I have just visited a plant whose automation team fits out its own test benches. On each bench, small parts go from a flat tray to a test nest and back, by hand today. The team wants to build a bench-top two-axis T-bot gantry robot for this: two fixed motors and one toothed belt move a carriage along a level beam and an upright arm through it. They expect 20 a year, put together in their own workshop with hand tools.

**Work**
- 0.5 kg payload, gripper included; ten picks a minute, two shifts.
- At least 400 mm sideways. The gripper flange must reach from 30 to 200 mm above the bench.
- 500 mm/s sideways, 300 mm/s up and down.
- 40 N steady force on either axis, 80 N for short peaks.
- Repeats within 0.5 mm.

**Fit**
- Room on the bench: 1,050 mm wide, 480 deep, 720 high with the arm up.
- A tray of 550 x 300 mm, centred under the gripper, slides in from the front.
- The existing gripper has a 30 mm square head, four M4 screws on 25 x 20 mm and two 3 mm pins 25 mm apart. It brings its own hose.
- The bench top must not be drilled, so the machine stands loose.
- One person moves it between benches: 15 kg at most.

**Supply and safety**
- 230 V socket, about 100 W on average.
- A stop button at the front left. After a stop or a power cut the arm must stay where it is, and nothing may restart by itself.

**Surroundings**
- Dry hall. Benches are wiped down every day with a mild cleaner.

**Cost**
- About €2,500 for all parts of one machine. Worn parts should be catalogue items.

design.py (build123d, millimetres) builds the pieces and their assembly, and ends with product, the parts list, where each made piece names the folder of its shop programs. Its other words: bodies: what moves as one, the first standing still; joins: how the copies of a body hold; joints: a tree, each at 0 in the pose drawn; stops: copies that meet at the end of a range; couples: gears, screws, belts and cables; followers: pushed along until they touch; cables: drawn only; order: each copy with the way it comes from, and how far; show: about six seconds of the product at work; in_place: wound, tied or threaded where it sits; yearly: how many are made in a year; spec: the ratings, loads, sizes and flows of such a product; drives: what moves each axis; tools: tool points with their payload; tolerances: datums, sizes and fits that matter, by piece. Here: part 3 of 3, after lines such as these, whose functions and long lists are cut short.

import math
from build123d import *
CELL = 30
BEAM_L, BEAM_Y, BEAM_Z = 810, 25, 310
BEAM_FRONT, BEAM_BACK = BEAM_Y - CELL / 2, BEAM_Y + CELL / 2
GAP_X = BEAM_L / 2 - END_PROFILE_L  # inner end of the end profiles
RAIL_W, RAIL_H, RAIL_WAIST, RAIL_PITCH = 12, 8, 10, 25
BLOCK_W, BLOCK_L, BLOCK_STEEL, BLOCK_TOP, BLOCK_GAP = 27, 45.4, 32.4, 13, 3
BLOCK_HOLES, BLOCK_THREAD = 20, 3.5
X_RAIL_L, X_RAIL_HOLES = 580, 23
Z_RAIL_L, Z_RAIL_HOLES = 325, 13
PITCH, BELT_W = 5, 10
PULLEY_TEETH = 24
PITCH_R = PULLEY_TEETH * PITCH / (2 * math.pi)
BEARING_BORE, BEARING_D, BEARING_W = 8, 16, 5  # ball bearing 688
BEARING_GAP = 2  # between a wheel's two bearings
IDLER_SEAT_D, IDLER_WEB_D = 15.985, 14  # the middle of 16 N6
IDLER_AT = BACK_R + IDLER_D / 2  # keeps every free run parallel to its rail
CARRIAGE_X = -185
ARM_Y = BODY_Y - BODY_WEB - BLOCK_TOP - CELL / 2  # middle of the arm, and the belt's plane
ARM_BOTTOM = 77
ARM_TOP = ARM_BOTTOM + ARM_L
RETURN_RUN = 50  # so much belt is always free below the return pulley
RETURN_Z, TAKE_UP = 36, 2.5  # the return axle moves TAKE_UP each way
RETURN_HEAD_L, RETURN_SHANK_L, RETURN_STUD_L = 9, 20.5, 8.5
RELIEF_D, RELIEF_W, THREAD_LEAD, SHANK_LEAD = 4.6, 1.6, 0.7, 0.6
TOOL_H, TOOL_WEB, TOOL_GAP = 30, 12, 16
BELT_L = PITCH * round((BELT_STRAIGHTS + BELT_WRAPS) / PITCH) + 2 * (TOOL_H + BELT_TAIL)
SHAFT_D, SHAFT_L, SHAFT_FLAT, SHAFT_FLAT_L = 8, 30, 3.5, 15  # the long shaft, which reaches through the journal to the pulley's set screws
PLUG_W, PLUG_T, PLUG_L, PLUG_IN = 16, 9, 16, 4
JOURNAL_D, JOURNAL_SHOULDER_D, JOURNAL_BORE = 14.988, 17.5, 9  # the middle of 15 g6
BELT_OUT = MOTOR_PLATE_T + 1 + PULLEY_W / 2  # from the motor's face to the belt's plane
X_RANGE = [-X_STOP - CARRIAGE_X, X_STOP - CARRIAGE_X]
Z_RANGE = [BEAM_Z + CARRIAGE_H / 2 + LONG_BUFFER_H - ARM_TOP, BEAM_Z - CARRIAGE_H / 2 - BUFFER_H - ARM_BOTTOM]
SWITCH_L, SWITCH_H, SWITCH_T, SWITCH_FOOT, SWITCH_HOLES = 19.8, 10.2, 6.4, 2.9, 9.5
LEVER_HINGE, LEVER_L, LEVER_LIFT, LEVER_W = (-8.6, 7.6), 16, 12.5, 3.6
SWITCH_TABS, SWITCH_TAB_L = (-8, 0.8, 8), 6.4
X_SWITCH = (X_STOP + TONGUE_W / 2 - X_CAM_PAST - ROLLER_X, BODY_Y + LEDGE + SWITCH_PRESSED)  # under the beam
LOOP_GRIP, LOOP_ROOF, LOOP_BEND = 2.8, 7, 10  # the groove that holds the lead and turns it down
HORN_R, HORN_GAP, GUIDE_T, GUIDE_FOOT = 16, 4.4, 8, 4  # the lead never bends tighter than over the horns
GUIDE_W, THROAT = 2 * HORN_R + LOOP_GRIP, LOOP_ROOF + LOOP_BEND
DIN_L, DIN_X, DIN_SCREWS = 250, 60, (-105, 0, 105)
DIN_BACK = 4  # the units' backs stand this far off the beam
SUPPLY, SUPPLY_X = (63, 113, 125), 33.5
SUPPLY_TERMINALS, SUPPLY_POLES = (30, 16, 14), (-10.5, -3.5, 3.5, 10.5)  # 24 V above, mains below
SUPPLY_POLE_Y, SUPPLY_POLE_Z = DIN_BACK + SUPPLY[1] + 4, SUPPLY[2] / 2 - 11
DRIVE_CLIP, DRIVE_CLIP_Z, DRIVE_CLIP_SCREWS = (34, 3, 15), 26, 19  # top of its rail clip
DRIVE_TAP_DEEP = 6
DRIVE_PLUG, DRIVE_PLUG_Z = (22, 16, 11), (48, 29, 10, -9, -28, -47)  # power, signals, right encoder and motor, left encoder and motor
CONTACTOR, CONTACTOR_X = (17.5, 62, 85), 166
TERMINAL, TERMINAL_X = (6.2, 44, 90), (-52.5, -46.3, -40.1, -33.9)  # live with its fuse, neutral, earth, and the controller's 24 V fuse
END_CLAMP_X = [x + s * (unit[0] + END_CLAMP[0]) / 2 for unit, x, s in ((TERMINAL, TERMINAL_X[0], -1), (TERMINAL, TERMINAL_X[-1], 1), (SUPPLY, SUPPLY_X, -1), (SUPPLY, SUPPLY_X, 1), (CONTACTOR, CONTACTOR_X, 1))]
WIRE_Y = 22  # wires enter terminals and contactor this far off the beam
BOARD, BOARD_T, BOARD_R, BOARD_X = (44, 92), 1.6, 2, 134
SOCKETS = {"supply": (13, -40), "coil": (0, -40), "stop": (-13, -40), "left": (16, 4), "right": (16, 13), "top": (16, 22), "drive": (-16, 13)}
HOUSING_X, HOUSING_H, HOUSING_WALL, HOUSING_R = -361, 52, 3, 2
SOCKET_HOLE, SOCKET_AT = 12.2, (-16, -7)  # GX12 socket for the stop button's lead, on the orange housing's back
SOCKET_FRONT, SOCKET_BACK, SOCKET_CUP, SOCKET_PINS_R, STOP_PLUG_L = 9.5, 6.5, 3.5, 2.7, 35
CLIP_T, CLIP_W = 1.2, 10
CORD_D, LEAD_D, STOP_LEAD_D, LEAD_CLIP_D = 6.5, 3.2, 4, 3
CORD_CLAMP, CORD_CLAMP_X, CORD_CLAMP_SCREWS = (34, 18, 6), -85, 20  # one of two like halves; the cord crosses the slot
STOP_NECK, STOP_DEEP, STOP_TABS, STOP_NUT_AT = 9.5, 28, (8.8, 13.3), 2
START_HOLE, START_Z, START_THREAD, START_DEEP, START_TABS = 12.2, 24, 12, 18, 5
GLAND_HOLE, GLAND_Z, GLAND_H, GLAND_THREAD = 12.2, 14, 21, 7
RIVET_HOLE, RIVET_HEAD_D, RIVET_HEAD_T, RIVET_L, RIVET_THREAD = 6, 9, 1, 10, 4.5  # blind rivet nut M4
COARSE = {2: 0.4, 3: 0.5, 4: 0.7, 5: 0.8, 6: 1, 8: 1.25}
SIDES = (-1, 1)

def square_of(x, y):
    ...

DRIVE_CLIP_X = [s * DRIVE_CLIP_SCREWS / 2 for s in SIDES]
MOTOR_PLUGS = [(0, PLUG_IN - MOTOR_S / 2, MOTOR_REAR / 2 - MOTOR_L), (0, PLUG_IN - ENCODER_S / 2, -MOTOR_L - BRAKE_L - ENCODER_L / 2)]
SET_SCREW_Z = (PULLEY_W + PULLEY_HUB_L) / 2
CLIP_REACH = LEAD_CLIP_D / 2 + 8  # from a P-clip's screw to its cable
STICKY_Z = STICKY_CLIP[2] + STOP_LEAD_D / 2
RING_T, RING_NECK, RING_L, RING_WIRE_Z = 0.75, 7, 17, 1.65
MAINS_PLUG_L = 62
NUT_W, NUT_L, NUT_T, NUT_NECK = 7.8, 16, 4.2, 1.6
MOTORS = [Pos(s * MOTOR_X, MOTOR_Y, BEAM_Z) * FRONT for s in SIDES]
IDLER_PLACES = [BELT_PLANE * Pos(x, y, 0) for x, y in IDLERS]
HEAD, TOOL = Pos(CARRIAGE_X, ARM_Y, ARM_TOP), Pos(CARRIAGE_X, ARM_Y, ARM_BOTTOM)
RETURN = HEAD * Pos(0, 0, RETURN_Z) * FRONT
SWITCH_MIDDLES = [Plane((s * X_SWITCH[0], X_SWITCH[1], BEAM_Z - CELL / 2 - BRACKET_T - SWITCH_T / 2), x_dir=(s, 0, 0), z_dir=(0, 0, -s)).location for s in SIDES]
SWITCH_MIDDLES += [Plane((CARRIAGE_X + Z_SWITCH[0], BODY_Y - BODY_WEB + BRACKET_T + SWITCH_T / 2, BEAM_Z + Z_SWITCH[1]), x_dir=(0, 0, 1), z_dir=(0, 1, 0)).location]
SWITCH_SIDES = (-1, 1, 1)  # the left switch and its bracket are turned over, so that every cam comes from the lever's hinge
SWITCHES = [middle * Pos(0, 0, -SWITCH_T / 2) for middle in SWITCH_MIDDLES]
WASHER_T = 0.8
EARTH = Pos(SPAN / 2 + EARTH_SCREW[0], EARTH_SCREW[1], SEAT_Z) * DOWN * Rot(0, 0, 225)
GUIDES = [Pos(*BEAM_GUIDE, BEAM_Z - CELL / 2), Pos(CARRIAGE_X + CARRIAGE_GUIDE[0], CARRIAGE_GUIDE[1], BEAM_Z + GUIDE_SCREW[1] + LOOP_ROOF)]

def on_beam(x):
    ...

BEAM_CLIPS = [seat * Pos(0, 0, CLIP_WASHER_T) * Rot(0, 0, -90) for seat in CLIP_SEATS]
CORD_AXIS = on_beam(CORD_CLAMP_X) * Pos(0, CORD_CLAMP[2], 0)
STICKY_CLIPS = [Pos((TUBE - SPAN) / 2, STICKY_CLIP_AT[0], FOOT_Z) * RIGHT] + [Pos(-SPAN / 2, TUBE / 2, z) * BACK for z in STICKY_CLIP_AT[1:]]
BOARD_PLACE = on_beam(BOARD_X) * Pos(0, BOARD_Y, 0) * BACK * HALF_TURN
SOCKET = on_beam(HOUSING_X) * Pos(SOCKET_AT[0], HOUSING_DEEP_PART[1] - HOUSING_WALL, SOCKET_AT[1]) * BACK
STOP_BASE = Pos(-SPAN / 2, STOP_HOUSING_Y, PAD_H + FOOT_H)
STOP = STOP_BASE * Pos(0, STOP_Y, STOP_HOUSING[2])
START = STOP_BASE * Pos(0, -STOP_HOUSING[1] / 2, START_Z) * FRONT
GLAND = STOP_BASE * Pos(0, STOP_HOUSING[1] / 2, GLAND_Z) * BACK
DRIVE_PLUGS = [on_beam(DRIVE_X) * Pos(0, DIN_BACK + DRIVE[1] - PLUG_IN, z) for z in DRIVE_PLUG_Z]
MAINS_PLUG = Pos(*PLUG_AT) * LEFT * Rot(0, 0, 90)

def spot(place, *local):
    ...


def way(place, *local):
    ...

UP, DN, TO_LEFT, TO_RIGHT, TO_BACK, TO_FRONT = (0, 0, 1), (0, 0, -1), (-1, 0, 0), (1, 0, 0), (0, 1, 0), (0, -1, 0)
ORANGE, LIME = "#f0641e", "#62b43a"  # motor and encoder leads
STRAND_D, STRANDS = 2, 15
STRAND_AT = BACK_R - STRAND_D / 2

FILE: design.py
def belt_runs():
    """The one belt between its toothed stretches."""
    runs = [[("arm", CARRIAGE_X + s * STRAND_AT, ARM_BOTTOM if t < 0 else ARM_TOP + RETURN_Z - RETURN_RUN, (0, 0, -t)),
             ("carriage", CARRIAGE_X + s * STRAND_AT, BEAM_Z + t * IDLER_AT, (0, 0, -t)),
             ("carriage", CARRIAGE_X + s * IDLER_AT, BEAM_Z + t * STRAND_AT, (s, 0, 0)),
             ("frame", s * GAP_X, BEAM_Z + t * STRAND_AT, (s, 0, 0))] for s, t in square_of(1, 1)]
    passes = [(ARM_Y + (BELT_W - STRAND_D) * (k / (STRANDS - 1) - 0.5), (-1) ** k) for k in range(STRANDS)]
    return [{"d": STRAND_D, "finish": "white plastic", "through": [[body, [x, y, z], [s * v for v in along]] for y, s in passes for body, x, z, along in run[::s]]} for run in runs]


def point(at, along, body="frame"):
    return [body, list(at), list(along)]


def cable(d, colour, *points):
    """A cable through points; where only a place is given, it lies on the frame and runs smoothly on."""
    places = [Vector(p[1] if isinstance(p, list) else p) for p in points]
    through = [p if isinstance(p, list) else point(p, ((places[k + 1] - places[k]).normalized() + (places[k] - places[k - 1]).normalized()).normalized()) for k, p in enumerate(points)]
    return {"d": d, "finish": f"{colour} plastic", "through": through}


def motor_end(side, plug):
    return point(spot(MOTORS[side] * Pos(*MOTOR_PLUGS[plug]), 0, -PLUG_L, 0), UP)


def drive_end(plug, x=0, along=TO_BACK):
    return point(spot(DRIVE_PLUGS[plug], x, DRIVE_PLUG[1], 0), along)


def board_end(socket, along=TO_BACK):
    return point(spot(BOARD_PLACE, *SOCKETS[socket], BOARD_T + 7), along)


def unit_end(x, y, z, along):
    return point(spot(on_beam(x), 0, y, z), along)


def straight_through(centre, length, along):
    return [point(Vector(centre) + Vector(along) * s * (length / 2 + 1), along) for s in SIDES]


def through_clip(k, along):
    return straight_through(spot(BEAM_CLIPS[k], -CLIP_REACH, 0, LEAD_CLIP_D / 2 + CLIP_T), CLIP_W, along)


def through_guides():
    """In at the beam's guide, down and up the hanging loop, and out of the carriage's."""
    steps = [(GUIDE_W / 2, -LOOP_ROOF), (LOOP_BEND, -LOOP_ROOF), (0, -THROAT), (0, -THROAT - HORN_R)]
    down = [point(spot(GUIDES[0], x, 0, z), TO_LEFT if x else DN) for x, z in steps]
    return down + [point(spot(GUIDES[1], -x, 0, z), TO_LEFT if x else UP, "carriage") for x, z in steps[::-1]]


def button_wiring():
    """From the orange housing's socket down the upright and along the foot: 24 V to the stop button, the line behind it, and the line behind the start button."""
    fork = point(spot(GLAND, 0, 0, -GLAND_THREAD), TO_FRONT)
    stop_in, stop_out = [spot(STOP, s * STOP_TABS[0] / 2, STOP_TABS[1] / 2, -STOP_DEEP - 3.5) for s in SIDES]
    start_in, start_out = [spot(START, s * START_TABS / 2, 0, -START_DEEP - 3.5) for s in SIDES[::-1]]
    clips = [p for clip, along in zip(STICKY_CLIPS[::-1], (DN, DN, TO_FRONT)) for p in straight_through(spot(clip, 0, 0, STICKY_Z), CLIP_W, along)]
    return [
        cable(STOP_LEAD_D, "grey", point(spot(SOCKET, 0, 0, STOP_PLUG_L), TO_BACK), (-374, 132, 284), (-366, 105, 262), (-352, 52, 258), *clips[:4], (-332, 34, 72), (-313, 28, 45), (-313, 0, 25), *clips[4:], (-313, -84, 34), (-325, -98, 54),
              point(spot(GLAND, 0, 0, GLAND_H), TO_FRONT), fork),
        cable(1.2, "red", fork, point(stop_in, TO_FRONT)),
        cable(1.2, "white", fork, point(stop_out, TO_FRONT)),
        cable(1.2, "white", point(stop_out, DN), spot(STOP_BASE, 4, 2, 7), spot(STOP_BASE, 3, -4, 16), point(start_in, TO_FRONT)),
        cable(1.2, "yellow", fork, spot(STOP_BASE, 0, 16, 7), spot(STOP_BASE, -1, 2, 7), spot(STOP_BASE, -2, -4, 16), point(start_out, TO_FRONT))]


def switch_cores(switch, fork, body="frame"):
    """Two cores from the end of a lead to a switch's common and normally closed tabs."""
    middle, s = SWITCH_MIDDLES[switch], SWITCH_SIDES[switch]
    tabs = [point(spot(middle, x, -SWITCH_FOOT - SWITCH_TAB_L + 1.5, s * 1.6), way(middle, 0, 0, -s), body) for x in SWITCH_TABS[::2]]
    return [cable(1.2, colour, fork, tab) for colour, tab in zip(("red", "white"), tabs)]


def wiring():
    top, contactor_top = TERMINAL[2] / 2 - 3, CONTACTOR[2] / 2 - 3
    supply_out = [unit_end(SUPPLY_X + x, SUPPLY_POLE_Y, SUPPLY_POLE_Z + 4, UP) for x in SUPPLY_POLES]
    supply_in = [unit_end(SUPPLY_X + x, SUPPLY_POLE_Y, -SUPPLY_POLE_Z - 4, UP) for x in SUPPLY_POLES]
    cord_end = point((CORD_CLAMP_X, 48, 342), UP)
    left_fork, right_fork = [point((s * X_SWITCH[0], 36, 277), TO_FRONT) for s in SIDES]
    top_fork = point((CARRIAGE_X - 36, 14, 246), (-0.5, 0, -0.85), "carriage")
    stop_fork = point((HOUSING_X + SOCKET_AT[0], 50, 288), UP)
    cables = [
        cable(CORD_D, "black", point(spot(MAINS_PLUG, 0, 0, MAINS_PLUG_L), TO_LEFT), (-285, 250, 45), (-305, 150, 95), (-270, 75, 145), (-230, 65, 210), (-190, 62, 260), (-140, 64, 268), (-100, 55, 273), *straight_through(CORD_AXIS.position, CORD_CLAMP[1], UP), cord_end),
        cable(6, ORANGE, drive_end(5), (75, 185, 240), (35, 130, 225), (-52, 75, 222), (-192, 80, 176), (-291, 95, 168), (-385, 60, 180), (-430, 55, 145), (-470, 45, 150), (-465, 30, 200), motor_end(0, 0)),
        cable(5, LIME, drive_end(4), (70, 205, 250), (25, 130, 234), (-52, 70, 232), (-192, 90, 190), (-291, 100, 200), (-398, 65, 208), (-435, 62, 172), (-465, 66, 180), (-460, 68, 220), motor_end(0, 1)),
        cable(6, ORANGE, drive_end(3), (130, 190, 300), (226, 120, 290), (305, 92, 305), (375, 75, 270), (410, 42, 225), motor_end(1, 0)),
        cable(5, LIME, drive_end(2), (130, 184, 312), (226, 110, 286), (305, 84, 298), (372, 86, 268), (412, 76, 232), motor_end(1, 1)),
        cable(5, "grey", board_end("drive"), (150, 150, 330), (122, 182, 338), drive_end(1, along=TO_FRONT)),
        cable(2.8, "red", supply_out[0], (34, 172, 371), (112, 162, 350), (152, 90, 359), unit_end(CONTACTOR_X, WIRE_Y, contactor_top, DN)),
        cable(2.8, "red", unit_end(CONTACTOR_X, WIRE_Y, -contactor_top, DN), (180, 80, 250), (182, 140, 300), (120, 174, 352), drive_end(0, 5, TO_FRONT)),
        cable(2.8, "black", supply_out[3], (54, 170, 372), (76, 174, 362), drive_end(0, -5, TO_FRONT)),
        cable(2.8, "red", supply_out[1], (12, 160, 380), (-14, 110, 372), unit_end(TERMINAL_X[3], WIRE_Y, top, DN)),
        cable(1.6, "red", unit_end(TERMINAL_X[3], WIRE_Y, -top, DN), (-10, 66, 243), (60, 78, 241), (112, 88, 243), board_end("supply", TO_FRONT)),
        cable(1.6, "black", supply_out[2], (48, 172, 371), (116, 168, 335), (121, 102, 285), board_end("supply", TO_FRONT)),
        *[cable(1.6, colour, board_end("coil"), (142, 84, 258), (152 + x, 80, 250), unit_end(CONTACTOR_X + x, WIRE_Y + 14, -contactor_top, UP)) for colour, x in (("red", -4), ("white", 4))],
        *[cable(1.6, colour, board_end("coil"), (144 + x, 96 + x, 300), (156 + x, 92 + x, 356), unit_end(CONTACTOR_X + x, WIRE_Y + 14, contactor_top, DN)) for colour, x in (("white", -4), ("yellow", 4))],
        cable(LEAD_D, "grey", board_end("stop"), (140, 90, 250), (125, 85, 236), (60, 70, 236), (-100, 55, 252), (-260, 48, 282), *through_clip(0, TO_LEFT), (-329, 45, 286), (-342, 47, 270), (-366, 49, 268), stop_fork),
        *[cable(1.2, colour, stop_fork, point(spot(SOCKET * Rot(0, 0, 120 * k), SOCKET_PINS_R, 0, -SOCKET_BACK - SOCKET_CUP), TO_BACK)) for k, colour in enumerate(("red", "white", "yellow"))],
        *button_wiring(),
        cable(LEAD_D, "grey", board_end("left"), (119, 95, 290), (117, 80, 242), (90, 62, 231), (0, 40, 238), (-150, 38, 280), *through_clip(1, TO_LEFT), (-238, 50, 290), left_fork),
        *switch_cores(0, left_fork),
        cable(LEAD_D, "grey", board_end("right"), (140, 118, 322), (188, 105, 310), (192, 58, 302), *through_clip(2, TO_RIGHT), (240, 50, 290), right_fork),
        *switch_cores(1, right_fork),
        cable(LEAD_D, "grey", board_end("top"), (115, 105, 305), (116, 80, 241), (124, 38, 256), (120, 30, 280), *through_guides(), top_fork),
        *switch_cores(2, top_fork, "carriage"),
        cable(2.4, "green", unit_end(TERMINAL_X[2], WIRE_Y - 10, -top, DN), (-20, 40, 260), (10, 37, 288), point((60, 37, 292), TO_RIGHT), point((255, 37, 292), TO_RIGHT), (280, 34, 287), point(spot(EARTH, RING_NECK + 4, 0, WASHER_T + RING_WIRE_Z), way(EARTH, -1, 0, 0))),
    ]
    for k, (colour, x) in enumerate(zip(("brown", "blue", "green"), TERMINAL_X)):  # outside the cord's sheath each mains core is sleeved, right into its terminal
        cables.append(cable(3.2, colour, cord_end, point(((x + CORD_CLAMP_X) / 2, 56, 368 + 4 * k), TO_RIGHT), unit_end(x, WIRE_Y, top, DN)))
        cables.append(cable(3.2, colour, unit_end(x, WIRE_Y, -top, DN), (x + 12, 90, 240), (x + 55, 145, 228), supply_in[k]))
    return cables


# ================================================================ product
def copies(name, last, first=1):
    return [f"{name}-{k}" for k in range(first, last + 1)]


def made(name, material, finish, **more):
    return {name: {"folder": name.lower().replace(" ", "_"), "material": material, "finish": finish, **more}}


def bought(name, material, finish, grams, **more):
    return {"bought": name, "material": material, "finish": finish, "grams": grams, **more}


def thread(d, start, end, male=False, pitch=None):
    return {"male": male, "d": d, "pitch": pitch or COARSE[d], "from": list(start), "to": list(end)}


def put(names, along, travel):
    return {"put": [names] if isinstance(names, str) else names, "from": list(along), "travel": travel}


def wheel_steps(k, wheel, *between):
    """A wheel takes a bearing from the front and one from behind."""
    rear, front = [[f"Bearing inner ring-{n}", f"Bearing outer ring-{n}"] for n in (2 * k - 1, 2 * k)]
    return {"group": f"wheel {k}", "steps": [{"put": [wheel]}, put(front, TO_FRONT, 20), *between, put(rear, TO_BACK, 20)]}


def motor_parts(k):
    return [f"Motor {part}-{k}" for part in ("flange", "stator", "rotor", "brake", "encoder")]


def move_to(x, z, seconds):
    """The idlers roll on the belt's back: the lower ones with z alone, the upper ones with both axes."""
    rolled = {"wheel 1": z, "wheel 2": z - 2 * x, "wheel 3": -z, "wheel 4": -z - 2 * x}
    return {"move": {"x": x, "z": z, **{wheel: mm * IDLER_DEGREES_PER_MM for wheel, mm in rolled.items()}}, "seconds": seconds}


def switch_parts(k):
    return [f"Limit switch-{k}", f"Switch lever-{k}", f"Switch tabs-{k}"]


STAINLESS, FREE_STAINLESS, EXTRUDED, ALUMINIUM = "stainless steel 304", "stainless steel 303", "aluminium 6063-T6", "aluminium 6061-T6"
MOTOR = f"NEMA 23 closed-loop stepper motor, 56 x 56, long D shaft {SHAFT_D} x {SHAFT_L} with flat {SHAFT_FLAT_L}, 1.2 N m, 2.8 A, with power-off brake 0.5 N m 24 V, 1000-line encoder and latching plugs"

# The belt is set to 55 N. The X force is the difference of the two lower runs: at 80 N the slackest run keeps 8 N and the tightest carries 106 N.
# A drive pulley then bears 166 N (139 N at the rated force); its own bearing, good for 1.2 kN, takes that off the motor's shaft.
BELT = f"timing belt T5, 10 wide, polyurethane with steel cords, open, one length of {BELT_L}"
X_GUIDE, Z_GUIDE = [f"profile rail and carriage miniature 12, long, {length} long, 3.72 kN" for length in (X_RAIL_L, Z_RAIL_L)]
SWITCH = "subminiature microswitch with lever, roller, 20 x 10, 5 A, solder"
STOP_BUTTON = "emergency stop button 16 mm, 30 mm head, twist release, 1 NC"
START_BUTTON = "stainless push button for a 12 mm hole, momentary, 1 NO, 2 A, with nut"
GLAND_UNIT = "nylon cable gland M12 x 1.5 for cable 3.5 to 7, with lock nut"
SOCKET_UNIT = "round keyed panel socket GX12, 3 pins, 5 A, with nut"
RING_TERMINAL = "crimp ring terminal M4, red, 0.5-1.5 mm2"
SUPPLY_UNIT = "DIN-rail power supply 230 V to 24 V, 240 W, 10 A, with fuse and thermal cut-out"
DRIVE_UNIT = "DIN-rail two-axis closed-loop stepper driver, 24 V, 2 x 4 A, step and direction, with two brake outputs and plugs"
BLOCK_THREADS = [thread(3, (x, y, BLOCK_TOP), (x, y, BLOCK_TOP - BLOCK_THREAD)) for x, y in square_of(BLOCK_HOLES / 2, BLOCK_HOLES / 2)]
DEGREES_PER_MM = 360 / (PULLEY_TEETH * PITCH)
IDLER_DEGREES_PER_MM = math.degrees(1 / (IDLER_AT - PITCH_R))
DIN_UNITS = ("Power supply", "Stepper drive", "Contactor", "Fuse terminal", "Neutral terminal", "Earth terminal", "Controller fuse terminal")
WHEELS = copies("Idler", 4) + ["Return pulley-1"]
# Tightening, in N m: M2 0.2, M3 1, M4 2, M5 3.5, M6 7, M8 12; half of that on plastics. The board carrier's set screw only snugs its nylon hooks to the rail: 0.1.
# Every thread of the drives, the guides, the carriage, the arm and the switch brackets gets thread lock: low strength on what is set again, medium on the rest.
SCREWS = {
    "Seat screw": "ISO4762 M6x12", "X rail screw": "ISO4762 M3x10", "Z rail screw": "ISO4762 M3x10", "X block screw": "ISO4762 M3x10", "Z block screw": "ISO4762 M3x6",
    "End plate screw": "ISO7380 M8x20", "Arm end screw": "ISO7380 M8x25", "Motor plate screw": "ISO4762 M4x16", "Tension screw": "ISO4762 M4x16", "Motor screw": "ISO4762 M4x12",
    "Pulley set screw": "ISO4026 M4x8", "Axle screw": "ISO7380 M5x25", "Cover screw": "ISO4762 M5x30", "Pulley cover screw": "ISO4762 M3x35", "Hood screw": "ISO7380 M5x10", "Clamp screw": "ISO7380 M4x12",
    "Switch screw": "ISO4762 M2x10", "DIN rail screw": "ISO7380 M5x8", "Housing screw": "ISO7380 M5x10", "Carrier set screw": "ISO4026 M3x12", "Board screw": "ISO4762 M3x6",
    "Clip screw": "ISO7380 M4x12", "Cord clamp screw": "ISO7380 M4x20", "Stop housing screw": "ISO7380 M4x16", "Earth screw": "ISO7380 M4x6", "Bracket screw": "ISO7380 M5x12", "Drive clip screw": "ISO7045 M3x8"}
STANDARD_PARTS = {"Dowel": "ISO2338 4x10", "Insert": "INSERT M3x5", "Pad": "FOOT 20x5", "Bearing inner ring": "BEARING 688", "Bearing outer ring": "BEARING 688",
                  "Pulley bearing inner ring": "BEARING 6802", "Pulley bearing outer ring": "BEARING 6802"}

product = {
    "name": "Bench-top two-axis gantry robot",
    "yearly": 20,
    "pieces": {
        **{k: v for name in ("Foot", "Cross tube", "Upright", "Foot cap", "Beam seat", "X nut strip", "Z nut strip", "Switch bracket") for k, v in made(name, STAINLESS, "stainless steel").items()},
        **{k: v for name in ("Beam", "End profile", "Arm") for k, v in made(name, EXTRUDED, "aluminium").items()},
        **{k: v for name in ("End plate", "Motor plate", "Carriage body", "Carriage cover", "Idler", "Pulley fork", "Hood", "Tool block", "Clamp plate") for k, v in made(name, ALUMINIUM, "aluminium").items()},
        **{k: v for name in ("Idler axle", "Bearing spacer") for k, v in made(name, FREE_STAINLESS, "stainless steel").items()},
        **made("Return axle", FREE_STAINLESS, "stainless steel", threads=[thread(6, (0, 0, -RETURN_SHANK_L - RELIEF_W), (0, 0, -RETURN_SHANK_L - RETURN_STUD_L), male=True)]),
        **made("Junction housing", "PA12", "#f08a1e plastic"),
        **made("Stop housing", "PA12", "yellow plastic"),
        **{k: v for name in ("Pulley cover", "Cord clamp", "Beam loop guide", "Carriage loop guide") for k, v in made(name, "PA12", "black plastic").items()},
        **made("Board carrier", "PA12", "#e8e0c8 plastic"),
        **made("Controller board", "FR4", "green"),
        **{name: {"bought": size, "finish": "stainless steel"} for name, size in SCREWS.items()},
        **{name: {"bought": size} for name, size in STANDARD_PARTS.items()},
        **{name: bought(f"hammer nut with spring leaf for profile 30, slot 8, M{d}, steel", "mild steel", "zinc steel", 3.8, threads=[thread(d, (0, 0, NUT_NECK), (0, 0, -NUT_T))]) for name, d in (("Clip nut", 4), ("Slot nut", 5), ("Bracket nut", 5), ("Seat nut", 6))},
        "Axle nut": bought("flat knurled nut M6, 24 x 6, stainless", "stainless steel 303", "stainless steel", 17, threads=[thread(6, (0, 0, 0), (0, 0, 6))]),
        "Rivet nut": bought("blind rivet nut M4, flat head, sheet 0.5-3, steel", "zinc steel", "zinc steel", 1.38, threads=[thread(4, (0, 0, RIVET_THREAD - RIVET_L), (0, 0, -RIVET_L))]),
        "Clip washer": bought("large or penny washer ISO7093 M4, 12 x 1, zinc steel", "mild steel", "zinc steel", 0.77),
        "Earth washer": bought("serrated lock washer M4, DIN 6798 A, stainless", "stainless steel 301", "stainless steel", 0.2),
        "X rail": bought(X_GUIDE, "bearing steel", "ground steel", 377),
        "X block": bought(X_GUIDE, "bearing steel", "ground steel", 50, threads=BLOCK_THREADS),
        "X block caps": bought(X_GUIDE, "acetal", "#2e8b57 plastic", 4),
        "Z rail": bought(Z_GUIDE, "bearing steel", "ground steel", 211),
        "Z block": bought(Z_GUIDE, "bearing steel", "ground steel", 50, threads=BLOCK_THREADS),
        "Z block caps": bought(Z_GUIDE, "acetal", "#2e8b57 plastic", 4),
        "Buffer": bought("push-in rubber buffer 12 x 6, barbed stem for hole 6.8", "rubber", "black rubber", 1),
        "Long buffer": bought("push-in rubber buffer 12 x 18, barbed stem for hole 6.8", "rubber", "black rubber", 2.6),
        "Motor flange": bought(MOTOR, "die-cast aluminium", "aluminium", 45),
        "Motor stator": bought(MOTOR, "laminated steel", "black paint", 440),
        "Motor rotor": bought(MOTOR, "stainless steel 303", "ground steel", 215),
        "Motor brake": bought(MOTOR, "mild steel", "black paint", 190),
        "Motor encoder": bought(MOTOR, "ABS", "#5d7194 plastic", 40),
        "Motor plug": bought(MOTOR, "pa6", "black plastic", 3),  # sold with the motor, but on its cable and only latched in
        "Drive pulley": bought("timing pulley T5, 24 teeth, 10 mm belt, bore 8, seat 24 N6 for a bearing", "aluminium 6061", "black paint", 40, threads=[thread(4, (4 * x, 4 * y, SET_SCREW_Z), (14 * x, 14 * y, SET_SCREW_Z)) for x, y in ((1, 0), (0, 1))]),
        "Return pulley": bought("toothed idler pulley T5, 24 teeth, 10 mm belt, seats 16 N6 for two bearings", "aluminium 6061", "black paint", 36),
        **{name: bought(BELT, "polyurethane", "white plastic", grams, flexible=True) for name, grams in (("Belt round motor pulley", 8.5), ("Belt round return pulley", 3.8), ("Belt end", 1))},  # stretches of the one belt
        "Limit switch": bought(SWITCH, "pbt", "black plastic", 1.3),
        "Switch lever": bought(SWITCH, "stainless steel 301", "stainless steel", 0.25),
        "Switch tabs": bought(SWITCH, "brass", "silver-plated", 0.28),
        "Stop button": bought(STOP_BUTTON, "pa6", "black plastic", 5, threads=[thread(16, (0, 0, -STOP_NECK), (0, 0, -0.5), True, 1)]),
        "Stop button head": bought(STOP_BUTTON, "pa6", "red plastic", 6),
        "Stop button nut": bought(STOP_BUTTON, "pa6", "grey plastic", 1.5, threads=[thread(16, (0, 0, -5.9), (0, 0, -STOP_NUT_AT), False, 1)]),
        "Stop button contacts": bought(STOP_BUTTON, "pa6", "grey plastic", 5),
        "Start button": bought(START_BUTTON, "stainless steel 304", "stainless steel", 5, threads=[thread(12, (0, 0, 0), (0, 0, -START_THREAD), True, 0.75)]),
        "Start button head": bought(START_BUTTON, "stainless steel 304", "stainless steel", 0.8),
        "Start button nut": bought(START_BUTTON, "nickel brass", "nickel", 1.1, threads=[thread(12, (0, 0, 0), (0, 0, 3), False, 0.75)]),
        "Cable gland": bought(GLAND_UNIT, "pa6", "grey plastic", 3.9, threads=[thread(12, (0, 0, 0), (0, 0, -GLAND_THREAD), True, 1.5)]),
        "Gland nut": bought(GLAND_UNIT, "pa6", "grey plastic", 1, threads=[thread(12, (0, 0, 0), (0, 0, 4), False, 1.5)]),
        "Stop socket": bought(SOCKET_UNIT, "zinc alloy, nickel plated", "nickel", 6.1, threads=[thread(12, (0, 0, 0), (0, 0, SOCKET_FRONT), True, 1)]),
        "Stop socket nut": bought(SOCKET_UNIT, "brass, nickel plated", "nickel", 1, threads=[thread(12, (0, 0, 0), (0, 0, 2), False, 1)]),
        "Stop plug": bought("round keyed cable plug GX12, 3 contacts, 5 A, with screwed ring and cable clamp", "zinc alloy, nickel plated", "nickel", 12.5, threads=[thread(12, (0, 0, 5.5), (0, 0, SOCKET_FRONT), False, 1)]),
        "DIN rail": bought(f"DIN rail TH 35 x 7.5, {DIN_L} long", "mild steel", "zinc steel", 85),
        "Power supply": bought(SUPPLY_UNIT, "aluminium", "aluminium", 900),
        "Supply terminals": bought(SUPPLY_UNIT, "pa6", "black plastic", 10),
        "Stepper drive": bought(DRIVE_UNIT, "aluminium", "#8e9794 paint", 420, threads=[thread(3, (x, DIN_BACK, DRIVE_CLIP_Z), (x, DIN_BACK + DRIVE_TAP_DEEP, DRIVE_CLIP_Z)) for x in DRIVE_CLIP_X]),
        "Drive clip": bought(DRIVE_UNIT, "pa6", "black plastic", 2),
        "Drive plug": bought(DRIVE_UNIT, "pa6", "#3f9b4b plastic", 6),  # sold with the drive, but only plugged in
        "Contactor": bought("DIN-rail contactor, coil 24 V DC 2 W, two NO contacts 20 A", "pa6", "white plastic", 120),
        "Fuse terminal": bought("DIN-rail fuse terminal with disconnect switch, 250 V, fuse T 3.15 A", "pa6", "#a8a598 plastic", 18),
        "Neutral terminal": bought("DIN-rail terminal block 4 mm2", "pa6", "#d9ccaa plastic", 14),
        "Earth terminal": bought("DIN-rail earth terminal block 4 mm2", "pa6", "#d9ccaa plastic", 22),
        "Controller fuse terminal": bought("DIN-rail fuse terminal 24 V, fuse T 1 A", "pa6", "#d9ccaa plastic", 18),
        "End clamp": bought("DIN-rail end clamp with screw, 6 wide", "pa6", "grey plastic", 7),
        "Sticky clip": bought("self-adhesive nylon cable clip 4 mm, 16 x 16, black", "pa6", "black plastic", 0.6),
        "Lead clip": bought("nylon P-clip 3 mm, 10 wide, M4, black", "pa6", "black plastic", 0.5, flexible=True),
        "Earth ring terminal": bought(RING_TERMINAL, "copper, tinned", "tin", 0.56),
        "Earth ring sleeve": bought(RING_TERMINAL, "pvc", "red plastic", 0.08),
        "Mains plug": bought("European mains plug CEE 7/7, 10 A, with cord 3 x 0.75 mm2", "pvc", "black plastic", 60)},
    "bodies": {
        "frame": [],
        "carriage": ["Carriage body-1", *copies("Carriage cover", 2), *copies("Cover screw", 4), *copies("X block", 2), *copies("X block caps", 2), *copies("Z block", 2), *copies("Z block caps", 2),
                     *copies("X block screw", 8), *copies("Z block screw", 8), *copies("Idler axle", 4), *copies("Axle screw", 4), *copies("Bearing inner ring", 8),
                     "Limit switch-3", "Switch tabs-3", *copies("Switch screw", 6, 5), "Switch bracket-3", *copies("Bracket screw", 6, 5), "Carriage loop guide-1", "Clip washer-10", "Clip screw-5"],
        "arm": ["Arm-1", "Z nut strip-1", "Z rail-1", *copies("Z rail screw", Z_RAIL_HOLES), "Pulley fork-1", "Tool block-1", *copies("Dowel", 2), *copies("Arm end screw", 2), "Long buffer-1", "Buffer-3",
                "Return axle-1", *copies("Tension screw", 2), *copies("Bearing inner ring", 10, 9), *copies("Bearing spacer", 2), "Axle nut-1", "Hood-1", "Hood screw-1",
                *copies("Clamp plate", 2), *copies("Clamp screw", 4), *copies("Belt end", 2), "Belt round return pulley-1"],
        **{f"{side} motor": [f"Motor rotor-{k}", f"Drive pulley-{k}", f"Pulley bearing outer ring-{k}", *copies("Pulley set screw", 2 * k, 2 * k - 1)] for k, side in ((1, "left"), (2, "right"))},
        **{f"wheel {k}": [wheel, *copies("Bearing outer ring", 2 * k, 2 * k - 1)] for k, wheel in enumerate(WHEELS, 1)},
        **{f"lever {k}": [f"Switch lever-{k}"] for k in (1, 2, 3)},
        "stop button": ["Stop button head-1"],
        "start button": ["Start button head-1"]},
    "joins": [
        # TIG welds, ground flush at the mitres and caps
        *[[f"{a}-{k}", f"{b}-{k}", "weld"] for k in (1, 2) for a, b in (("Foot cap", "Foot"), ("Upright", "Foot"), ("Beam seat", "Upright"))],
        *[[f"Foot-{k}", "Cross tube-1", "weld"] for k in (1, 2)],
        *[[pad, host, "glue"] for pad, host in zip(copies("Pad", 4), ("Foot-1", "Foot-2", "Cross tube-1", "Cross tube-1"))],  # self-adhesive
        *[[clip, host, "glue"] for clip, host in zip(copies("Sticky clip", 3), ("Foot-1", "Upright-1", "Upright-1"))],
        *[[nut, "Foot-1", "crimp"] for nut in copies("Rivet nut", 2)],
        *[[f"Pulley bearing outer ring-{k}", f"Drive pulley-{k}", "press"] for k in (1, 2)],
        *[[f"Bearing outer ring-{k}", WHEELS[(k - 1) // 2], "press"] for k in range(1, 11)],
        *[[piece, host, "press"] for piece, host in (("Buffer-1", "End profile-1"), ("Buffer-2", "End profile-2"), ("Buffer-3", "Tool block-1"), ("Long buffer-1", "Pulley fork-1"), ("Dowel-1", "Pulley fork-1"), ("Dowel-2", "Tool block-1"))],
        *[[insert, "Board carrier-1", "press"] for insert in copies("Insert", 5)],  # knurled and set with heat
        *[[f"{unit}-1", "DIN rail-1", "snap"] for unit in DIN_UNITS],
        *[[clamp, "DIN rail-1", "clamp"] for clamp in copies("End clamp", len(END_CLAMP_X))]],
    "joints": [
        {"name": "x", "type": "slide", "on": "frame", "moves": "carriage", "at": [CARRIAGE_X, BEAM_FRONT - RAIL_H / 2, BEAM_Z], "axis": TO_RIGHT, "range": X_RANGE},
        {"name": "z", "type": "slide", "on": "carriage", "moves": "arm", "at": [CARRIAGE_X, ARM_Y + (CELL + RAIL_H) / 2, BEAM_Z], "axis": UP, "range": Z_RANGE},
        *[{"name": f"{side} motor", "type": "hinge", "on": "frame", "moves": f"{side} motor", "at": spot(place, 0, 0, 0), "axis": TO_FRONT} for side, place in zip(("left", "right"), MOTORS)],
        *[{"name": f"wheel {k}", "type": "hinge", "on": "arm" if k == 5 else "carriage", "moves": f"wheel {k}", "at": spot(place, 0, 0, 0), "axis": TO_FRONT} for k, place in enumerate(IDLER_PLACES + [RETURN], 1)],
        *[{"name": f"lever {k}", "type": "hinge", "on": "carriage" if k == 3 else "frame", "moves": f"lever {k}", "at": spot(place, *LEVER_HINGE, SWITCH_T / 2), "axis": way(place, 0, 0, -1), "range": [0, 10.5]} for k, place in enumerate(SWITCHES, 1)],
        {"name": "stop button", "type": "slide", "on": "frame", "moves": "stop button", "at": spot(STOP, 0, 0, 27), "axis": DN, "range": [0, 4]},
        {"name": "start button", "type": "slide", "on": "frame", "moves": "start button", "at": spot(START, 0, 0, 1.5), "axis": TO_BACK, "range": [0, 1.5]}],
    "stops": [
        {"joint": "x", "at": X_RANGE[0], "between": ["Carriage body-1", "Buffer-1"]},
        {"joint": "x", "at": X_RANGE[1], "between": ["Carriage body-1", "Buffer-2"]},
        {"joint": "z", "at": Z_RANGE[0], "between": ["Long buffer-1", "Carriage body-1"]},
        {"joint": "z", "at": Z_RANGE[1], "between": ["Buffer-3", "Carriage body-1"]}],
    "followers": [{"joint": f"lever {k}", "between": [f"Switch lever-{k}", cam], "toward": -1} for k, cam in enumerate(("Carriage body-1", "Carriage body-1", "Tool block-1"), 1)],
    # The belt's ends are at the arm's foot: seen from the front, the left motor turns anticlockwise by 3 (x - z) degrees and the right one by 3 (x + z).
    "couples": [
        {"follows": "left motor", "drive": "x", "ratio": DEGREES_PER_MM, "between": ["Drive pulley-1", "Belt end-1"], "belt": "Belt round motor pulley-1"},
        {"follows": "right motor", "drive": "z", "ratio": DEGREES_PER_MM, "between": ["Drive pulley-2", "Belt end-2"], "belt": "Belt round motor pulley-2"},
        {"follows": "wheel 5", "drive": "x", "ratio": 2 * DEGREES_PER_MM, "between": ["Return pulley-1", "Carriage body-1"], "belt": "Belt round return pulley-1"}],
    # Each axis takes both motors: 40 N is 0.38 N m from each, a third of its holding torque. One motor is named for each axis
    # Arm and payload ask 0.14 N m of each brake. Both motors need one: with one pulley free the arm would slide down on a slant.
    "drives": [
        {"joint": "x", "by": ["Motor stator-1", "Motor rotor-1"], "rated": 40, "peak": 80, "speed": 500, "with": "z", "brake": True},
        {"joint": "z", "by": ["Motor stator-2", "Motor rotor-2"], "rated": 40, "peak": 80, "speed": 300, "with": "x", "brake": True}],
    "tools": [{"on": "Tool block-1", "at": spot(TOOL, 0, 0, -TOOL_H), "payload_kg": 0.5}],
    # 230 V, 3.15 A: mains plug, cord, fuse terminal with its disconnect (live), neutral and earth terminals, three cores to the power supply; a fourth earths the stand at a screw of its own.
    # The earth terminal's foot earths the DIN rail; rail and stand both earth the beam, whose anodising the slot nuts bite through.
    # 24 V, 10 A: power supply, contactor, stepper drive (red and black, 1.5 mm2). The drive gives each motor up to 4 A (it takes 2.8 A) by an orange cable, and reads its encoder by a green one.
    # Brakes, 24 V, 0.3 A each: from the drive's brake outputs by two more cores of the orange cables. They are open only while the drive holds the motors, and close on a stop, an alarm or a loss of mains.
    # 24 V, 1 A: power supply, controller fuse terminal, controller board; behind its resettable 0.5 A fuse the regulator gives 5 V to the processor and the inputs.
    # Contactor coil, 24 V, 0.08 A: from the board by the grey 3-core lead and its plug through the stop button (NC), then through the start button (NO) or, beside it, the contactor's second contact,
    # to the coil and back to a transistor. The stop button drops the contactor, which cuts the drive and the brakes' supply. Whatever the processor does, it stays off until the start button is pressed.
    # The board senses the coil's line; a drive that still reports ready after a stop shows a welded contact.
    # Step, direction, enable and alarm: board to drive by the grey 8-core cable. Left, right and top limit switches (NC): a grey 2-core lead each to a filtered input of the board; the top one is of a high-flex kind.
    # Each lead ends at the board in a keyed XH plug, which is not drawn
    "cables": belt_runs() + wiring(),  # the first four are the belt's free runs
    "order": [
        {"put": ["Cross tube-1"]},
        put(copies("Foot", 2), TO_FRONT, 80),
        put(copies("Foot cap", 2), TO_FRONT, 20),
        put(copies("Upright", 2), UP, 30),
        put(copies("Beam seat", 2), UP, 20),
        put(copies("Pad", 4), DN, 15),
        put(copies("Rivet nut", 2), UP, 20),
        {"group": "beam", "steps": [
            {"put": ["Beam-1"]},
            put("X nut strip-1", TO_RIGHT, 720),
            put(["Seat nut-2", "Seat nut-4", *copies("Slot nut", 5, 4), *copies("Clip nut", 4), *copies("Bracket nut", 2)], TO_LEFT, 350),
            put(["Seat nut-6", "Seat nut-8", *copies("Slot nut", 3), *copies("Clip nut", 6, 5), *copies("Bracket nut", 4, 3)], TO_RIGHT, 470),
            put("X rail-1", TO_FRONT, 20),
            put(copies("X rail screw", X_RAIL_HOLES), TO_FRONT, 25),
            put(copies("X block", 2) + copies("X block caps", 2), TO_LEFT, 180)]},
        put("@beam", UP, 30),
        *[step for k, out in ((1, TO_LEFT), (2, TO_RIGHT)) for step in (
            {"group": f"end {k}", "steps": [{"put": [f"End profile-{k}"]}, put([f"Seat nut-{4 * k - 3}", f"Seat nut-{4 * k - 1}"], out, 120), put(f"Buffer-{k}", [-v for v in out], 20)]},
            put(f"@end {k}", UP, 50),
            put(f"End plate-{k}", out, 20),
            put(copies("End plate screw", 2 * k, 2 * k - 1), out, 35))],
        put(copies("Seat screw", 8), DN, 25),
        put(copies("Motor plate", 2), TO_FRONT, 50),
        put(copies("Motor plate screw", 4), TO_FRONT, 30),
        *[put(motor_parts(k), TO_BACK, 40) for k in (1, 2)],
        put(copies("Motor screw", 8), TO_BACK, 115),
        *[step for k in (1, 2) for step in (
            {"group": f"pulley {k}", "steps": [{"put": [f"Drive pulley-{k}"]}, put([f"Pulley bearing inner ring-{k}", f"Pulley bearing outer ring-{k}"], TO_BACK, 20)]},
            put(f"@pulley {k}", TO_FRONT, 35))],
        put(["Pulley set screw-1", "Pulley set screw-3"], UP, 30),
        put("Pulley set screw-2", TO_LEFT, 30),
        put("Pulley set screw-4", TO_RIGHT, 30),
        *[wheel_steps(k, wheel) for k, wheel in enumerate(WHEELS[:4], 1)],
        wheel_steps(5, "Return pulley-1", put("Bearing spacer-1", TO_BACK, 20)),
        {"group": "return wheel", "steps": [{"put": ["@wheel 5"]}, put("Bearing spacer-2", TO_BACK, 10)]},
        {"group": "fork", "steps": [{"put": ["Pulley fork-1"]}, put(["Dowel-1", "Long buffer-1"], DN, 20)]},
        {"group": "tool block", "steps": [{"put": ["Tool block-1"]}, put(["Dowel-2", "Buffer-3"], UP, 20)]},
        {"group": "arm", "steps": [
            {"put": ["Arm-1"]},
            put("Z nut strip-1", UP, 340),
            put("Z rail-1", TO_BACK, 20),
            put(copies("Z rail screw", Z_RAIL_HOLES), TO_BACK, 25),
            put(copies("Z block", 2) + copies("Z block caps", 2), UP, 170),
            put("@fork", UP, 30),
            put("Arm end screw-1", UP, 70),
            put("@tool block", DN, 20),
            put("Arm end screw-2", DN, 45),
            put("@return wheel", UP, 45),
            put("Return axle-1", TO_FRONT, 40),
            put(copies("Tension screw", 2), UP, 25),
            put("Axle nut-1", TO_BACK, 15),
            put("Carriage body-1", TO_BACK, 40),
            put(copies("Z block screw", 8), TO_BACK, 20),
            put("Carriage loop guide-1", TO_BACK, 20),
            put("Clip washer-10", TO_BACK, 35),
            put("Clip screw-5", TO_BACK, 45)]},
        put("@arm", TO_FRONT, 80),
        put(copies("X block screw", 8), TO_FRONT, 45),
        put(copies("Idler axle", 4), TO_FRONT, 30),
        *[put(f"@wheel {k}", TO_FRONT, 30) for k in range(1, 5)],
        put(copies("Axle screw", 4), TO_FRONT, 40),
        {"put": [*copies("Belt round motor pulley", 2), "Belt round return pulley-1", *copies("Belt end", 2)], "in_place": "threaded"},
        *[step for k, out in ((1, TO_LEFT), (2, TO_RIGHT)) for step in (put(f"Clamp plate-{k}", out, 15), put(copies("Clamp screw", 2 * k, 2 * k - 1), out, 20))],
        put(copies("Carriage cover", 2), TO_FRONT, 30),
        put(copies("Cover screw", 4), TO_FRONT, 40),
        put("Hood-1", TO_FRONT, 50),
        put("Hood screw-1", TO_FRONT, 20),
        put(copies("Pulley cover", 2), TO_FRONT, 40),
        put(copies("Pulley cover screw", 4), TO_FRONT, 45),
        *[step for k, out in ((1, DN), (2, DN), (3, TO_BACK)) for step in (
            {"group": f"switch {k}", "steps": [{"put": [f"Switch bracket-{k}"]}, put(switch_parts(k), out, 15), put(copies("Switch screw", 2 * k, 2 * k - 1), out, 20)]},
            put(f"@switch {k}", out, 15),
            put(copies("Bracket screw", 2 * k, 2 * k - 1), out, 20))],
        put("DIN rail-1", TO_BACK, 15),
        put(copies("DIN rail screw", 3), TO_BACK, 20),
        {"group": "controller", "steps": [{"put": ["Board carrier-1"]}, put(copies("Insert", 4), TO_BACK, 15), put("Insert-5", TO_FRONT, 20)]},
        put("@controller", TO_RIGHT, 80),
        put("Carrier set screw-1", TO_BACK, 25),
        put("Controller board-1", TO_BACK, 20),
        put(copies("Board screw", 4), TO_BACK, 20),
        put(copies("End clamp", 4), TO_LEFT, 145),
        put("End clamp-5", TO_RIGHT, 20),
        put(["Power supply-1", *copies("Supply terminals", 2)], TO_BACK, 20),
        {"group": "drive", "steps": [{"put": ["Stepper drive-1", "Drive clip-1"]}, put(copies("Drive clip screw", 2), TO_FRONT, 15)]},
        put("@drive", TO_BACK, 20),
        *[put(f"{unit}-1", TO_BACK, 20) for unit in DIN_UNITS[2:]],
        {"group": "junction", "steps": [
            {"put": ["Junction housing-1"]},
            {"put": ["Stop socket-1"], "path": [[0, -12, 0], [0, 0, -35]]},
            put("Stop socket nut-1", TO_BACK, 15)]},
        put("@junction", TO_BACK, 20),
        put(copies("Housing screw", 2), TO_BACK, 40),
        {"group": "stop", "steps": [
            {"put": ["Stop housing-1"]},
            put(["Start button-1", "Start button head-1"], TO_FRONT, 30),
            {"put": ["Start button nut-1"], "path": [[0, 22, 0], [0, 0, -40]]},
            put("Cable gland-1", TO_BACK, 15),
            {"put": ["Gland nut-1"], "path": [[0, -6, 0], [0, 0, -30]]},
            put(["Stop button-1", "Stop button head-1"], UP, 20),
            put("Stop button nut-1", DN, 50),
            put("Stop button contacts-1", DN, 45)]},
        put("@stop", UP, 20),
        put(copies("Stop housing screw", 2), UP, 65),
        put("Sticky clip-1", TO_RIGHT, 15),
        put(copies("Sticky clip", 3, 2), TO_BACK, 15),
        put("Stop plug-1", TO_BACK, 20),
        put(["Cord clamp-1", *copies("Clip washer", 3)], TO_BACK, 15),
        put(["Cord clamp-2", *copies("Lead clip", 3)], TO_BACK, 15),
        put(copies("Clip washer", 8, 4), TO_BACK, 15),
        put(copies("Cord clamp screw", 2) + copies("Clip screw", 3), TO_BACK, 30),
        put("Beam loop guide-1", DN, 15),
        put("Clip washer-9", DN, 35),
        put("Clip screw-4", DN, 45),
        put("Earth washer-1", DN, 10),
        put(["Earth ring terminal-1", "Earth ring sleeve-1"], DN, 10),
        put("Earth screw-1", DN, 15),
        put(copies("Motor plug", 4), DN, 15),
        put(copies("Drive plug", 6), TO_BACK, 15),
        put("Mains plug-1", UP, 50)],
    "show": [move_to(0, -20, 0.5), move_to(0, 150, 1), move_to(380, 150, 1.3), move_to(380, -20, 1), move_to(210, 150, 1.1), move_to(0, 0, 1.1)],
    "tolerances": {
        "Idler": {"features": [{"at": [IDLER_SEAT_D / 2, 0, s * (BEARING_GAP + BEARING_W) / 2], "size": "JS6"} for s in SIDES]},
        "Motor plate": {"features": [{"at": [JOURNAL_D / 2, 0, BELT_OUT], "size": "JS6"}]}},
    "spec": {"grams": 13100, "volts": 230, "watts": 100, "mates": [[plate, "NEMA 23"] for plate in copies("Motor plate", 2)]},
}
